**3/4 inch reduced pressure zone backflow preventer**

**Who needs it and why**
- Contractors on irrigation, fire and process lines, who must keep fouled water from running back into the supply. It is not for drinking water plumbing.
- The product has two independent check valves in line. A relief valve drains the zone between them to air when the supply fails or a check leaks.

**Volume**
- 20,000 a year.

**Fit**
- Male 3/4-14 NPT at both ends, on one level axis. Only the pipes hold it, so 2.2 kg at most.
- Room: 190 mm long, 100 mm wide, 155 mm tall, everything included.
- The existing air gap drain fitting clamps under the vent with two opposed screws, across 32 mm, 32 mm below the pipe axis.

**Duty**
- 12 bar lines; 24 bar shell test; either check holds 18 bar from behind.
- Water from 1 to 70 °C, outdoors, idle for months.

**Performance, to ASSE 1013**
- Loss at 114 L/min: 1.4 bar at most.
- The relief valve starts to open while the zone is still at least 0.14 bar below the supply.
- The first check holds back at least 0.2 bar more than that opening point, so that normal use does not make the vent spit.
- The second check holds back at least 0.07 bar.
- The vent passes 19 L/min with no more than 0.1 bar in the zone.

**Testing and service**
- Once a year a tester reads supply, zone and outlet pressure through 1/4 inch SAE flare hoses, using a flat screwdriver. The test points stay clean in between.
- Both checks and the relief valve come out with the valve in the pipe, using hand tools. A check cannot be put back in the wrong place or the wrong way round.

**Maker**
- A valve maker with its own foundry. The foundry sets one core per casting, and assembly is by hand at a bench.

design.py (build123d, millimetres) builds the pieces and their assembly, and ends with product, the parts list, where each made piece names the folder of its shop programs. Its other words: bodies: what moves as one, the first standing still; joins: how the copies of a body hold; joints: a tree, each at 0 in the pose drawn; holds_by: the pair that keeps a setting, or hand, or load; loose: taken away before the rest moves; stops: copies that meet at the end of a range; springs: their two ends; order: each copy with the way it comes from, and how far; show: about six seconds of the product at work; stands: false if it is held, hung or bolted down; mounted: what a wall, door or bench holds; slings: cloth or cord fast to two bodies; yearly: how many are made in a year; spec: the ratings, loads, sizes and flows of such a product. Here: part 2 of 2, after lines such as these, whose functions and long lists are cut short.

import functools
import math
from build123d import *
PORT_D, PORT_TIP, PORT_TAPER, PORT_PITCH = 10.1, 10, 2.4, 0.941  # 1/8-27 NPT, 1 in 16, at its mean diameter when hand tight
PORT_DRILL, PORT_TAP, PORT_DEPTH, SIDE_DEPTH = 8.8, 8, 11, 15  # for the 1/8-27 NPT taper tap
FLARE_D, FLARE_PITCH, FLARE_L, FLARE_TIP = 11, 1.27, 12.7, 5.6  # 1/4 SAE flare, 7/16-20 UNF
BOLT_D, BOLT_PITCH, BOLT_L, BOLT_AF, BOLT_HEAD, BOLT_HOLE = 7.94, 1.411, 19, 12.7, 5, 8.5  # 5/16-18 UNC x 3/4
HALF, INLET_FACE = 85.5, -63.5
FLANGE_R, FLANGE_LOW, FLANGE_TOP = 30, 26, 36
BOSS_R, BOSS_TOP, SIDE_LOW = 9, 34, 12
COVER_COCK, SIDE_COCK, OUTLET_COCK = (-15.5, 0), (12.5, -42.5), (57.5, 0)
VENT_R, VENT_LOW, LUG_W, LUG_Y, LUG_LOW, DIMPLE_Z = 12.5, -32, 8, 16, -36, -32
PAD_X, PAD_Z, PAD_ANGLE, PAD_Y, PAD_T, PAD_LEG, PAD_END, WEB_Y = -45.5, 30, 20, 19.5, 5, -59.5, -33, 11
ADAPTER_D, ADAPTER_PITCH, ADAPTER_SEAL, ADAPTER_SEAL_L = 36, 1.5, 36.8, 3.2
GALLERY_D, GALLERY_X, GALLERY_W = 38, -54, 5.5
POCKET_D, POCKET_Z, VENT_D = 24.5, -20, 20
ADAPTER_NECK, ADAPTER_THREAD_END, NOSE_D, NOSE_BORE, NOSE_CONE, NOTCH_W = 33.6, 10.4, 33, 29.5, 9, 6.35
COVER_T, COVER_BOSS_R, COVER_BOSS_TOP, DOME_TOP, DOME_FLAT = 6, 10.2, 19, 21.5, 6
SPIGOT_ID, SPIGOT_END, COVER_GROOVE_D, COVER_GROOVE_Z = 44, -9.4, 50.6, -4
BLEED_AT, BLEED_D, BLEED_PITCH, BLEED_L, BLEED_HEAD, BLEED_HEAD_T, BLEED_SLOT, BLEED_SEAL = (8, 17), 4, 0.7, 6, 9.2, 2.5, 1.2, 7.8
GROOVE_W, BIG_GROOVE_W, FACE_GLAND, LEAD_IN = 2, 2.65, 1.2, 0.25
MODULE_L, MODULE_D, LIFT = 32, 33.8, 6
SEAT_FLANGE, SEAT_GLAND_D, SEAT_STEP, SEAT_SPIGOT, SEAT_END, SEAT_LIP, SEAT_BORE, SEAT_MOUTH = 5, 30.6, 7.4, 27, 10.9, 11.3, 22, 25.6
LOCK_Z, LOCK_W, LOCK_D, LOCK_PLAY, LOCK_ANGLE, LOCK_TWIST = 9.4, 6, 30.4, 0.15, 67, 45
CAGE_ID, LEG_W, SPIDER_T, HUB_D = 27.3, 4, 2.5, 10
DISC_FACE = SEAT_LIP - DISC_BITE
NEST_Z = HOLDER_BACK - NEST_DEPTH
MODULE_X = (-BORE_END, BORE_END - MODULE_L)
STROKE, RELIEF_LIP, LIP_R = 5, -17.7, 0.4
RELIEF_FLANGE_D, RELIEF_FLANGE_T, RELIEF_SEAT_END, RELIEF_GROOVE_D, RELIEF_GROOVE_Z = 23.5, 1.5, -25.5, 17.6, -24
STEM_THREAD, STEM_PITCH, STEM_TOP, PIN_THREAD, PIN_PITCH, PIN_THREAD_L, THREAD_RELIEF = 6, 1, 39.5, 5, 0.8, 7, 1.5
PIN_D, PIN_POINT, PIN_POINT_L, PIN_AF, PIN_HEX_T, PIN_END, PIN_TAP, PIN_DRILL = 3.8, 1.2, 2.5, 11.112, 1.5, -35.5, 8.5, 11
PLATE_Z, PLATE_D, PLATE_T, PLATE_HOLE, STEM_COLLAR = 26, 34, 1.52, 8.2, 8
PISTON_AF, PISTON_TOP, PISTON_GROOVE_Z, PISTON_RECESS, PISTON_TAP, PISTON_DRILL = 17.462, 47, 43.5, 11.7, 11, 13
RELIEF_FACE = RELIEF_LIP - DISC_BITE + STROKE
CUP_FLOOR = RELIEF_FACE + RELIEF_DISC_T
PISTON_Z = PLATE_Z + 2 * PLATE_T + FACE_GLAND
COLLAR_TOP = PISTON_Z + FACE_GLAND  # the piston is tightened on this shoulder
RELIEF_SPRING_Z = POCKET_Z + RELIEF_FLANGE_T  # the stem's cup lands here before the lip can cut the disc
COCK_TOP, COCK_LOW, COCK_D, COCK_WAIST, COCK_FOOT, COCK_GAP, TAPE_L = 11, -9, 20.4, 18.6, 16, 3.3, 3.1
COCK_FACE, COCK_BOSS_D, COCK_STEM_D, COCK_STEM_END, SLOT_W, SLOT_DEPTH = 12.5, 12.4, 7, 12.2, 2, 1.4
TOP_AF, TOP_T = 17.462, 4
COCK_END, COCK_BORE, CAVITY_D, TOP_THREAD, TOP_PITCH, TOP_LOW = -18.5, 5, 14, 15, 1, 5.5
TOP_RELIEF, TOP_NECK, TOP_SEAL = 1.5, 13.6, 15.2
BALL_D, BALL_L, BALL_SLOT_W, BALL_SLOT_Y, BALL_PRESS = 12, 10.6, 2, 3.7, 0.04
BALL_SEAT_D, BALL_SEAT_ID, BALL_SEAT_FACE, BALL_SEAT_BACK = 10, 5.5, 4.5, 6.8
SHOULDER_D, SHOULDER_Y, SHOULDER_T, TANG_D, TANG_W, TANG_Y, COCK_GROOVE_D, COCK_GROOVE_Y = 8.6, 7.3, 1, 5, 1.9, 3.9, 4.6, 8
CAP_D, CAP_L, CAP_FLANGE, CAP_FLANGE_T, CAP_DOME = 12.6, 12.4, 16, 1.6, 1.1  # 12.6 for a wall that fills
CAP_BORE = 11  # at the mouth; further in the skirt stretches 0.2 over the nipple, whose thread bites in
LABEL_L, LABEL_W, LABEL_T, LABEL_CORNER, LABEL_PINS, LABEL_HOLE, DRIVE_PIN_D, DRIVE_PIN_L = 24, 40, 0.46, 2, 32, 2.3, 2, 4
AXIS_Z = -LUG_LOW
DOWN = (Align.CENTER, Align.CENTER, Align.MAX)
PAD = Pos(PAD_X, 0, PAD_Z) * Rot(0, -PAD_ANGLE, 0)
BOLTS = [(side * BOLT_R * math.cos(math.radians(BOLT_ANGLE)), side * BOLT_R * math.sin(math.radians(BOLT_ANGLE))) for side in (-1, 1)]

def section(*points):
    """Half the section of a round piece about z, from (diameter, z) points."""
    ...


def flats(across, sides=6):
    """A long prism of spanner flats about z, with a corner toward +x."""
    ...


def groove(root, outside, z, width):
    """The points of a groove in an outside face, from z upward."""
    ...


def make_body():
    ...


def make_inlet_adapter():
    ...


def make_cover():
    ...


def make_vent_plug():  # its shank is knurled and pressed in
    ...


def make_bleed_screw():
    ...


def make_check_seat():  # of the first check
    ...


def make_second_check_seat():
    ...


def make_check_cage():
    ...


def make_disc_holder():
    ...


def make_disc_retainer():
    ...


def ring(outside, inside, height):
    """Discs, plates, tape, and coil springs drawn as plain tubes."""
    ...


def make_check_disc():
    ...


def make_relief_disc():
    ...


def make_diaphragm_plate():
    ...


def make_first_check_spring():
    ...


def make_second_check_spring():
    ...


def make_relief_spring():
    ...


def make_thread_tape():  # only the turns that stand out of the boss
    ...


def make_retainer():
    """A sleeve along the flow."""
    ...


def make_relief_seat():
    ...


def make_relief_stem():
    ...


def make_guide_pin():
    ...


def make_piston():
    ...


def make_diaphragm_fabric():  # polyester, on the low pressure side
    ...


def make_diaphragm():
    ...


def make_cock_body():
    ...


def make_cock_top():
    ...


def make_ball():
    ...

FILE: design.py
def make_ball_seat():
    with BuildPart() as seat:
        with Locations((0, 0, BALL_SEAT_FACE)):
            add(ring(BALL_SEAT_D - 0.05, BALL_SEAT_ID, BALL_SEAT_BACK - BALL_SEAT_FACE))
        Sphere(BALL_D / 2 - BALL_PRESS, mode=Mode.SUBTRACT)  # the top presses the seats on the ball
    return seat.part

def make_cock_stem():
    outside, inner = COCK_STEM_D - 0.08, SHOULDER_Y - SHOULDER_T
    with BuildPart() as stem:
        revolve(section((0, TANG_Y), (TANG_D, TANG_Y), (TANG_D, inner), (SHOULDER_D, inner), (SHOULDER_D, SHOULDER_Y), (outside, SHOULDER_Y),
                        *groove(COCK_GROOVE_D, outside, COCK_GROOVE_Y, GROOVE_W), (outside, COCK_STEM_END - 0.3), (outside - 0.6, COCK_STEM_END), (0, COCK_STEM_END)), Axis.Z)
        with Locations((0, 0, inner)), GridLocations(0, TANG_W + TANG_D, 1, 2):
            Box(SHOULDER_D, TANG_D, TANG_D, align=DOWN, mode=Mode.SUBTRACT)
        with Locations((0, 0, COCK_STEM_END)):  # the screwdriver slot lies along the ball's bore
            Box(SLOT_W, COCK_STEM_D, SLOT_DEPTH, align=DOWN, mode=Mode.SUBTRACT)
    return stem.part


def make_dust_cap():
    rim = CAP_L + CAP_FLANGE_T
    with BuildPart() as cap:
        with BuildSketch(Plane.XZ):
            with BuildLine():
                Polyline((0, FLARE_L + 0.6), (CAP_BORE / 2 - 0.13, FLARE_L + 0.2), (CAP_BORE / 2, 0), (CAP_D / 2, 0), (CAP_D / 2 + 0.13, CAP_L),
                         (CAP_FLANGE / 2, CAP_L), (CAP_FLANGE / 2 - 0.05, rim), (CAP_FLANGE / 2 - 1, rim))
                TangentArc((0, rim + CAP_DOME), (CAP_FLANGE / 2 - 1, rim), tangent=(1, 0))
                Line((0, rim + CAP_DOME), (0, FLARE_L + 0.6))
            make_face()
        revolve(axis=Axis.Z)
    return cap.part


def make_data_plate():
    with BuildPart() as plate:
        with BuildSketch():
            RectangleRounded(LABEL_L, LABEL_W, LABEL_CORNER)
            with GridLocations(0, LABEL_PINS, 1, 2):
                Circle(LABEL_HOLE / 2, mode=Mode.SUBTRACT)
        extrude(amount=LABEL_T)
    return plate.part


def make_drive_pin():  # ISO 8746; its three grooves are left out
    shank, head = DRIVE_PIN_D + 0.01, 3.5
    with BuildPart() as pin:
        with BuildSketch(Plane.XZ):
            with BuildLine():
                TangentArc((0, 1.2), (head / 2, 0), tangent=(1, 0))
                Polyline((head / 2, 0), (shank / 2, 0), (shank / 2, 0.6 - DRIVE_PIN_L), (shank / 2 - 0.25, -DRIVE_PIN_L), (0, -DRIVE_PIN_L), (0, 1.2))
            make_face()
        revolve(axis=Axis.Z)
    return pin.part


def make_bolt():
    with BuildPart() as bolt:
        revolve(section((0, -BOLT_L), (BOLT_D - 1.4, -BOLT_L), (BOLT_D, 0.7 - BOLT_L), (BOLT_D, 0), (BOLT_AF + 3, 0), (BOLT_AF + 3, BOLT_HEAD - 0.9), (BOLT_AF - 0.2, BOLT_HEAD), (0, BOLT_HEAD)), Axis.Z)
        add(flats(BOLT_AF), mode=Mode.INTERSECT)
    return bolt.part


def make_o_ring(bore, cord):
    with BuildPart() as seal:
        Torus((bore + cord) / 2, cord / 2)
    return seal.part


CENTRE = Pos(0, 0, AXIS_Z)
INLET = CENTRE * Pos(INLET_FACE, 0, 0) * Rot(0, 90, 0) * Rot(0, 0, 22.5)
COVER = CENTRE * Pos(0, 0, FLANGE_TOP)
MODULES = [CENTRE * Pos(x, 0, 0) * Rot(0, 90, 0) * Rot(0, 0, 45) for x in MODULE_X]
COCKS = [CENTRE * Pos(*at, top + COCK_GAP - COCK_LOW) for at, top in ((COVER_COCK, FLANGE_TOP + COVER_BOSS_TOP), (SIDE_COCK, BOSS_TOP), (OUTLET_COCK, BOSS_TOP))]
BALLS = [cock * Rot(0, turn, 0) for cock, turn in zip(COCKS, (90, 0, 90))]

if __name__ == "__main__":
    cage, holder, button, disc = make_check_cage(), make_disc_holder(), make_disc_retainer(), make_check_disc()
    cock_body, cock_top, ball, ball_seat, cock_stem, cap = make_cock_body(), make_cock_top(), make_ball(), make_ball_seat(), make_cock_stem(), make_dust_cap()
    plate, bolt, drive_pin, tape = make_diaphragm_plate(), make_bolt(), make_drive_pin(), make_thread_tape()
    assembly = Compound(children=[
        CENTRE * make_body(),  # Body-1
        INLET * make_inlet_adapter(),  # Inlet adapter-1
        INLET * Pos(0, 0, BIG_GROOVE_W / 2) * make_o_ring(33, 2),  # Adapter O-ring-1
        MODULES[0] * Rot(0, 0, LOCK_ANGLE) * make_check_seat(),  # Check seat-1
        MODULES[1] * Rot(0, 0, LOCK_ANGLE) * make_second_check_seat(),  # Second check seat-1
        *[at * Pos(0, 0, (SEAT_FLANGE + SEAT_STEP + LOCK_PLAY) / 2) * make_o_ring(30, 2) for at in MODULES],  # Check O-ring
        *[at * cage for at in MODULES],  # Check cage
        *[at * holder for at in MODULES],  # Disc holder
        *[at * Pos(0, 0, DISC_FACE) * disc for at in MODULES],  # Check disc
        *[at * button for at in MODULES],  # Disc retainer
        MODULES[0] * Pos(0, 0, NEST_Z) * make_first_check_spring(),  # First check spring-1
        MODULES[1] * Pos(0, 0, NEST_Z) * make_second_check_spring(),  # Second check spring-1
        CENTRE * Rot(0, 90, 0) * make_retainer(),  # Retainer-1
        CENTRE * make_relief_seat(),  # Relief seat-1
        CENTRE * Pos(0, 0, RELIEF_GROOVE_Z + GROOVE_W / 2) * make_o_ring(17, 1.5),  # Relief seat O-ring-1
        CENTRE * Pos(0, 0, RELIEF_SPRING_Z) * make_relief_spring(),  # Relief spring-1
        CENTRE * make_relief_stem(),  # Relief stem-1
        CENTRE * Pos(0, 0, RELIEF_FACE) * make_relief_disc(),  # Relief disc-1
        CENTRE * make_guide_pin(),  # Guide pin-1
        *[CENTRE * Pos(0, 0, z) * plate for z in (PLATE_Z, PISTON_Z - PLATE_T)],  # Diaphragm plate
        CENTRE * make_diaphragm(),  # Diaphragm-1
        CENTRE * make_diaphragm_fabric(),  # Diaphragm fabric-1
        CENTRE * Pos(0, 0, PISTON_Z + FACE_GLAND / 2) * make_o_ring(8, 1.5),  # Plate O-ring-1
        CENTRE * make_piston(),  # Piston-1
        CENTRE * Pos(0, 0, PISTON_GROOVE_Z + GROOVE_W / 2) * make_o_ring(12, 1.5),  # Piston O-ring-1
        COVER * make_cover(),  # Cover-1

        COVER * Pos(0, 0, COVER_GROOVE_Z + BIG_GROOVE_W / 2) * make_o_ring(50, 2),  # Cover O-ring-1
        *[COVER * Pos(x, y, COVER_T) * Rot(0, 0, 45) * bolt for x, y in BOLTS],  # Cover bolt
        COVER * Pos(0, 0, DOME_TOP) * make_vent_plug(),  # Vent plug-1
        COVER * Pos(*BLEED_AT, COVER_T) * make_bleed_screw(),  # Bleed screw-1
        COVER * Pos(*BLEED_AT, COVER_T - FACE_GLAND / 2) * make_o_ring(4, 1.5),  # Bleed O-ring-1
        *[at * cock_body for at in COCKS],  # Cock body
        *[at * Pos(0, 0, COCK_LOW - TAPE_L) * tape for at in COCKS],  # Thread tape
        *[at * Rot(flip, 0, 0) * ball_seat for at in COCKS for flip in (180, 0)],  # Ball seat
        *[at * ball for at in BALLS],  # Ball
        *[at * Rot(90, 0, 0) * cock_stem for at in BALLS],  # Cock stem
        *[at * Rot(90, 0, 0) * Pos(0, 0, COCK_GROOVE_Y + GROOVE_W / 2) * make_o_ring(4.5, 1.5) for at in BALLS],  # Stem O-ring
        *[at * Rot(0, 0, 30) * cock_top for at in COCKS],  # Cock top
        *[at * Pos(0, 0, COCK_TOP - TOP_RELIEF / 2) * make_o_ring(13.5, 1) for at in COCKS],  # Top O-ring
        *[at * Pos(0, 0, COCK_TOP + TOP_T) * cap for at in COCKS],  # Dust cap
        CENTRE * PAD * make_data_plate(),  # Data plate-1
        *[CENTRE * PAD * Pos(0, side * LABEL_PINS / 2, LABEL_T) * drive_pin for side in (-1, 1)],  # Drive pin
    ])


def made(name, material, finish, **more):
    return {name: {"folder": name.lower().replace(" ", "_"), "material": material, "finish": finish, **more}}


def o_ring(name, size):
    return {name: {"bought": f"ORING {size}", "material": "rubber EPDM"}}


def thread(male, d, pitch, start, end, at=(0, 0)):
    return {"male": male, "d": d, "pitch": pitch, "from": [*at, start], "to": [*at, end]}


def point(place, x=0, y=0, z=0):
    return list((place * Pos(x, y, z)).position)


def put(copy, way, travel, **more):
    return {"put": [copy], "from": way, "travel": travel, **more}


ABOVE, BELOW, UPSTREAM, DOWNSTREAM = [0, 0, 1], [0, 0, -1], [-1, 0, 0], [1, 0, 0]
CHECK_SEATS = ("Check seat-1", "Second check seat-1")
CHECK_SPRINGS = ("First check spring-1", "Second check spring-1")
PAD_NORMAL = [-math.sin(math.radians(PAD_ANGLE)), 0, math.cos(math.radians(PAD_ANGLE))]
INLET_MOUTH, OUTLET_MOUTH = point(CENTRE, x=3 - HALF), point(CENTRE, x=HALF - 3)
COCK_MOUTHS = [point(at, z=COCK_TOP + TOP_T + FLARE_L - 2) for at in COCKS]
STANDING = {"relief": STROKE, "check 1": 0, "check 2": 0, "cock 2": 90}  # under pressure, with no water drawn
RUNNING = {**STANDING, "check 1": LIFT, "check 2": LIFT}


def flow(start, end, opened, shut, bore):
    return {"of": "water", "bar": 12, "in": start, "out": end, "open": opened, "shut": shut, "bore": bore}


def check_steps(n):
    """Builds check module n aside, lowers it into the chamber and pushes it into its bore."""
    return [{"group": f"poppet {n}", "steps": [{"put": [f"Disc holder-{n}"]}, put(f"Check disc-{n}", UPSTREAM, 10), put(f"Disc retainer-{n}", UPSTREAM, 10)]},
            {"group": f"seat {n}", "steps": [{"put": [CHECK_SEATS[n - 1]]}, put(f"Check O-ring-{n}", DOWNSTREAM, 12)]},
            {"group": f"check {n}", "steps": [{"put": [f"Check cage-{n}"]}, put(CHECK_SPRINGS[n - 1], UPSTREAM, 30), put(f"@poppet {n}", UPSTREAM, 25),
                                              put(f"@seat {n}", UPSTREAM, 12, turn={"at": point(CENTRE), "axis": DOWNSTREAM, "angle": -LOCK_TWIST})]},
            {"put": [f"@check {n}"], "path": [[-13.8 - MODULE_X[n - 1], 0, 0], [0, 0, 60]]}]


def cock_steps(n):
    """Builds test cock n aside and screws it into its boss."""
    return [{"group": f"stem {n}", "steps": [{"put": [f"Cock stem-{n}"]}, put(f"Stem O-ring-{n}", [0, -1, 0], 6)]},
            {"group": f"top {n}", "steps": [{"put": [f"Cock top-{n}"]}, put(f"Top O-ring-{n}", BELOW, 8)]},
            {"group": f"cock {n}", "steps": [{"put": [f"Cock body-{n}"]}, put(f"Ball seat-{2 * n - 1}", ABOVE, 20), {"put": [f"@stem {n}"], "path": [[0, 8, 0], [0, 0, 20]]},
                                             put(f"Ball-{n}", ABOVE, 20), put(f"Ball seat-{2 * n}", ABOVE, 10), put(f"@top {n}", ABOVE, 10), {"put": [f"Thread tape-{n}"], "in_place": "wound"}]},
            put(f"@cock {n}", ABOVE, 15)]


BRONZE, BRASS, ACETAL, STAINLESS = "phosphor bronze", "brass C360", "acetal (POM)", "stainless steel 304"
GLASS_FILLED = "PPS-GF40"
product = {
    "name": "Reduced pressure zone backflow preventer, 3/4 inch",
    "yearly": 20000,
    "pieces": {
        **made("Body", BRONZE, "bronze", threads=[
            {"male": False, "d": ADAPTER_D, "pitch": ADAPTER_PITCH, "from": [INLET_FACE + ADAPTER_SEAL_L, 0, 0], "to": [GALLERY_X, 0, 0]},
            *[thread(False, PORT_D, PORT_PITCH, BOSS_TOP, BOSS_TOP - PORT_TAP, at) for at in (SIDE_COCK, OUTLET_COCK)]]),
        **made("Inlet adapter", BRONZE, "bronze", threads=[thread(True, ADAPTER_D, ADAPTER_PITCH, BIG_GROOVE_W, ADAPTER_THREAD_END)]),
        **made("Cover", BRONZE, "bronze", threads=[thread(False, PORT_D, PORT_PITCH, COVER_BOSS_TOP, COVER_BOSS_TOP - PORT_TAP, COVER_COCK),
                                                   thread(False, BLEED_D, BLEED_PITCH, COVER_T - FACE_GLAND, 0, BLEED_AT)]),
        **made("Vent plug", BRASS, "brass"),
        **made("Bleed screw", BRASS, "brass", threads=[thread(True, BLEED_D, BLEED_PITCH, -FACE_GLAND, -BLEED_L)]),
        **made("Check seat", ACETAL, "#e8dfc0 plastic"),
        **made("Second check seat", ACETAL, "#e8dfc0 plastic"),
        **made("Check cage", ACETAL, "#e8dfc0 plastic"),
        **made("Disc holder", ACETAL, "#e8dfc0 plastic"),
        **made("Disc retainer", ACETAL, "#e8dfc0 plastic"),
        **made("Check disc", "silicone", "#b5452a rubber"),
        **made("First check spring", STAINLESS, "stainless steel"),
        **made("Second check spring", STAINLESS, "stainless steel"),
        **made("Retainer", GLASS_FILLED, "dark grey plastic"),
        **made("Relief seat", "stainless steel 316", "stainless steel"),
        **made("Relief spring", STAINLESS, "stainless steel"),
        **made("Relief stem", BRASS, "brass", threads=[thread(True, STEM_THREAD, STEM_PITCH, COLLAR_TOP + THREAD_RELIEF, STEM_TOP), thread(False, PIN_THREAD, PIN_PITCH, CUP_FLOOR, CUP_FLOOR + PIN_TAP)]),
        **made("Relief disc", "silicone", "#b5452a rubber"),
        **made("Guide pin", BRASS, "brass", threads=[thread(True, PIN_THREAD, PIN_PITCH, CUP_FLOOR + THREAD_RELIEF, CUP_FLOOR + PIN_THREAD_L)]),
        **made("Diaphragm plate", STAINLESS, "stainless steel"),
        **made("Diaphragm", "rubber EPDM", "black rubber"),
        **made("Diaphragm fabric", "fabric", "grey fabric"),
        **made("Piston", BRASS, "brass", threads=[thread(False, STEM_THREAD, STEM_PITCH, COLLAR_TOP, PISTON_Z + PISTON_TAP)]),
        **made("Cock body", BRONZE, "bronze", threads=[thread(True, PORT_D, PORT_PITCH, COCK_LOW - 1.5, COCK_END), thread(False, TOP_THREAD, TOP_PITCH, COCK_TOP - TOP_RELIEF, TOP_LOW - 1)]),
        **made("Cock top", BRASS, "brass", threads=[thread(True, TOP_THREAD, TOP_PITCH, COCK_TOP - TOP_RELIEF, TOP_LOW)]),
        **made("Ball", BRASS, "chrome"),
        **made("Ball seat", "PTFE", "white plastic"),
        **made("Cock stem", BRASS, "brass"),
        **made("Dust cap", "HDPE", "black plastic", flexible=True),
        **made("Data plate", "brass C260", "brass"),
        "Cover bolt": {"bought": "hex head cap screw 5/16-18 UNC x 3/4, stainless", "material": STAINLESS, "finish": "stainless steel", "grams": 12, "threads": [thread(True, BOLT_D, BOLT_PITCH, 0, -BOLT_L)]},
        "Drive pin": {"bought": "grooved pin 2 x 4, round head, stainless, ISO 8746", "material": STAINLESS, "finish": "stainless steel", "grams": 0.15},
        "Thread tape": {"bought": "PTFE thread seal tape", "material": "PTFE", "finish": "white plastic", "grams": 0.1},
        **o_ring("Adapter O-ring", "33x2"), **o_ring("Check O-ring", "30x2"), **o_ring("Cover O-ring", "50x2"), **o_ring("Relief seat O-ring", "17x1.5"),
        **o_ring("Piston O-ring", "12x1.5"), **o_ring("Plate O-ring", "8x1.5"), **o_ring("Bleed O-ring", "4x1.5"), **o_ring("Stem O-ring", "4.5x1.5"),
        **o_ring("Top O-ring", "13.5x1"),
    },
    "bodies": {
        "frame": ["Body-1"],
        **{f"poppet {n}": [f"Disc holder-{n}", f"Check disc-{n}", f"Disc retainer-{n}"] for n in (1, 2)},
        "relief valve": ["Relief stem-1", "Relief disc-1", "Guide pin-1", "Diaphragm plate-1", "Diaphragm plate-2", "Plate O-ring-1", "Piston-1", "Piston O-ring-1"],
        **{f"ball {n}": [f"Ball-{n}", f"Cock stem-{n}", f"Stem O-ring-{n}"] for n in (1, 2, 3)},
        **{f"cap {n}": [f"Dust cap-{n}"] for n in (1, 2, 3)},
    },
    "joins": [
        *[[f"Disc retainer-{n}", f"Disc holder-{n}", "weld"] for n in (1, 2)],  # ultrasonic
        ["Diaphragm-1", "Diaphragm fabric-1", "overmould"],
        *[[f"Drive pin-{n}", "Body-1", "press"] for n in (1, 2)],  # their ridges, 2.15 across, bite into the holes
        *[[f"Thread tape-{n}", f"Cock body-{n}", "tie"] for n in (1, 2, 3)],  # wound on the thread and wedged in it
        ["Vent plug-1", "Cover-1", "press"],
        ["Retainer-1", "Body-1", "rests"],
    ],
    "joints": [
        *[{"name": f"check {n}", "type": "slide", "on": "frame", "moves": f"poppet {n}", "at": point(at, z=MODULE_L - LIFT), "axis": DOWNSTREAM, "range": [0, LIFT], "holds_by": "load"}
          for n, at in enumerate(MODULES, 1)],
        {"name": "relief", "type": "slide", "on": "frame", "moves": "relief valve", "at": point(CENTRE), "axis": BELOW, "range": [0, STROKE], "holds_by": "load"},
        *[{"name": f"cock {n}", "type": "hinge", "on": "frame", "moves": f"ball {n}", "at": point(at), "axis": [0, 1, 0], "holds_by": [f"Ball seat-{2 * n}", f"Ball-{n}"]}
          for n, at in enumerate(COCKS, 1)],
        *[{"name": f"cap {n}", "type": "slide", "on": "frame", "moves": f"cap {n}", "at": point(at, z=COCK_TOP + TOP_T), "axis": ABOVE, "range": [0, 20], "loose": True}
          for n, at in enumerate(COCKS, 1)],
    ],
    "stops": [
        *[{"joint": f"check {n}", "at": 0, "between": [f"Check disc-{n}", CHECK_SEATS[n - 1]]} for n in (1, 2)],
        *[{"joint": f"check {n}", "at": LIFT, "between": [f"Disc holder-{n}", f"Check cage-{n}"]} for n in (1, 2)],
        {"joint": "relief", "at": 0, "between": ["Piston-1", "Cover-1"]},
        {"joint": "relief", "at": STROKE, "between": ["Relief disc-1", "Relief seat-1"]},
    ],
    "slings": [[copy, "frame", "relief valve"] for copy in ("Diaphragm-1", "Diaphragm fabric-1")],  # a rolling diaphragm, clamped at its rim and its bead
    "springs": [
        *[{"copy": spring, "from": [f"poppet {n}", point(at, z=NEST_Z)], "to": ["frame", point(at, z=MODULE_L - SPIDER_T)]} for n, (spring, at) in enumerate(zip(CHECK_SPRINGS, MODULES), 1)],
        {"copy": "Relief spring-1", "from": ["frame", point(CENTRE, z=RELIEF_SPRING_Z)], "to": ["relief valve", point(CENTRE, z=PLATE_Z)]},
    ],
    "order": [
        {"put": ["Body-1"]},
        {"group": "inlet", "steps": [{"put": ["Inlet adapter-1"]}, put("Adapter O-ring-1", DOWNSTREAM, 15)]}, put("@inlet", UPSTREAM, 20),
        {"group": "vent seat", "steps": [{"put": ["Relief seat-1"]}, put("Relief seat O-ring-1", BELOW, 6)]}, put("@vent seat", ABOVE, 70),
        *check_steps(1), *check_steps(2),
        put("Retainer-1", ABOVE, 55), put("Relief spring-1", ABOVE, 60),
        {"group": "diaphragm", "steps": [{"put": ["Diaphragm fabric-1"]}, put("Diaphragm-1", ABOVE, 10)]},
        {"group": "relief", "steps": [{"put": ["Relief stem-1"]}, put("Relief disc-1", BELOW, 6), put("Guide pin-1", BELOW, 12), put("Diaphragm plate-1", ABOVE, 15),
                                      put("@diaphragm", ABOVE, 18), put("Diaphragm plate-2", ABOVE, 15), put("Plate O-ring-1", ABOVE, 12), put("Piston-1", ABOVE, 12),
                                      put("Piston O-ring-1", ABOVE, 6)]},
        {"group": "cover", "steps": [{"put": ["Cover-1"]}, put("Cover O-ring-1", BELOW, 12), put("Bleed O-ring-1", ABOVE, 20), put("Bleed screw-1", ABOVE, 25),
                                     put("@relief", BELOW, 25)]},  # the diaphragm's bead is drawn over the spigot in plain sight
        put("@cover", ABOVE, 75),
        {"put": ["Cover bolt-1", "Cover bolt-2"], "from": ABOVE, "travel": 40},
        put("Data plate-1", PAD_NORMAL, 30), {"put": ["Drive pin-1", "Drive pin-2"], "from": PAD_NORMAL, "travel": 30},
        *cock_steps(1), *cock_steps(2), *cock_steps(3),
        put("Vent plug-1", ABOVE, 45),  # after the cover's cock, which swings over it
        {"put": ["Dust cap-1", "Dust cap-2", "Dust cap-3"], "from": ABOVE, "travel": 20},
    ],
    "show": [
        {"move": {"cock 2": 90}, "seconds": 0.6},
        {"move": {"relief": STROKE}, "seconds": 0.7},
        {"move": {"check 1": LIFT, "check 2": LIFT}, "seconds": 0.8},
        {"move": {"check 1": 0, "check 2": 0}, "seconds": 0.6},
        {"move": {"cap 1": 20, "cap 2": 20, "cap 3": 20}, "seconds": 0.8},
        {"move": {"cock 1": 90, "cock 2": 0, "cock 3": 90}, "seconds": 1},
        {"move": {"relief": 0}, "seconds": 0.6},
        {"move": {"cock 1": 0, "cock 3": 0}, "seconds": 0.6},
        {"move": {"cap 1": 0, "cap 2": 0, "cap 3": 0}, "seconds": 0.6},
    ],
    "stands": False,
    "mounted": ["Body-1"],  # it hangs between two pipes, by the body and the inlet adapter
    "spec": {
        "size": [2 * HALF, None, None],
        "mates": [["Body-1", "3/4 NPT"], ["Inlet adapter-1", "3/4 NPT"]],
        "loads": [{"in": copy, "bar": 12} for copy in ("Body-1", "Cover-1", "Inlet adapter-1", "Cock body-1")],
        "flows": [
            flow(INLET_MOUTH, OUTLET_MOUTH, RUNNING, {**RUNNING, "check 1": 0}, 12),
            flow(OUTLET_MOUTH, INLET_MOUTH, RUNNING, {**RUNNING, "check 2": 0}, 12),
            flow(point(CENTRE, x=MODULE_X[1] + 3), point(CENTRE, x=VENT_D / 2 - 3, z=VENT_LOW + 1), {**STANDING, "relief": 0}, STANDING, 6),
            flow(INLET_MOUTH, COCK_MOUTHS[0], {**STANDING, "cock 1": 90}, STANDING, 2),
            flow(point(CENTRE, x=MODULE_X[1] + 3), COCK_MOUTHS[1], {**STANDING, "cock 2": 0}, STANDING, 4),
            flow(OUTLET_MOUTH, COCK_MOUTHS[2], {**STANDING, "cock 3": 90}, STANDING, 4),
        ],
    },
}
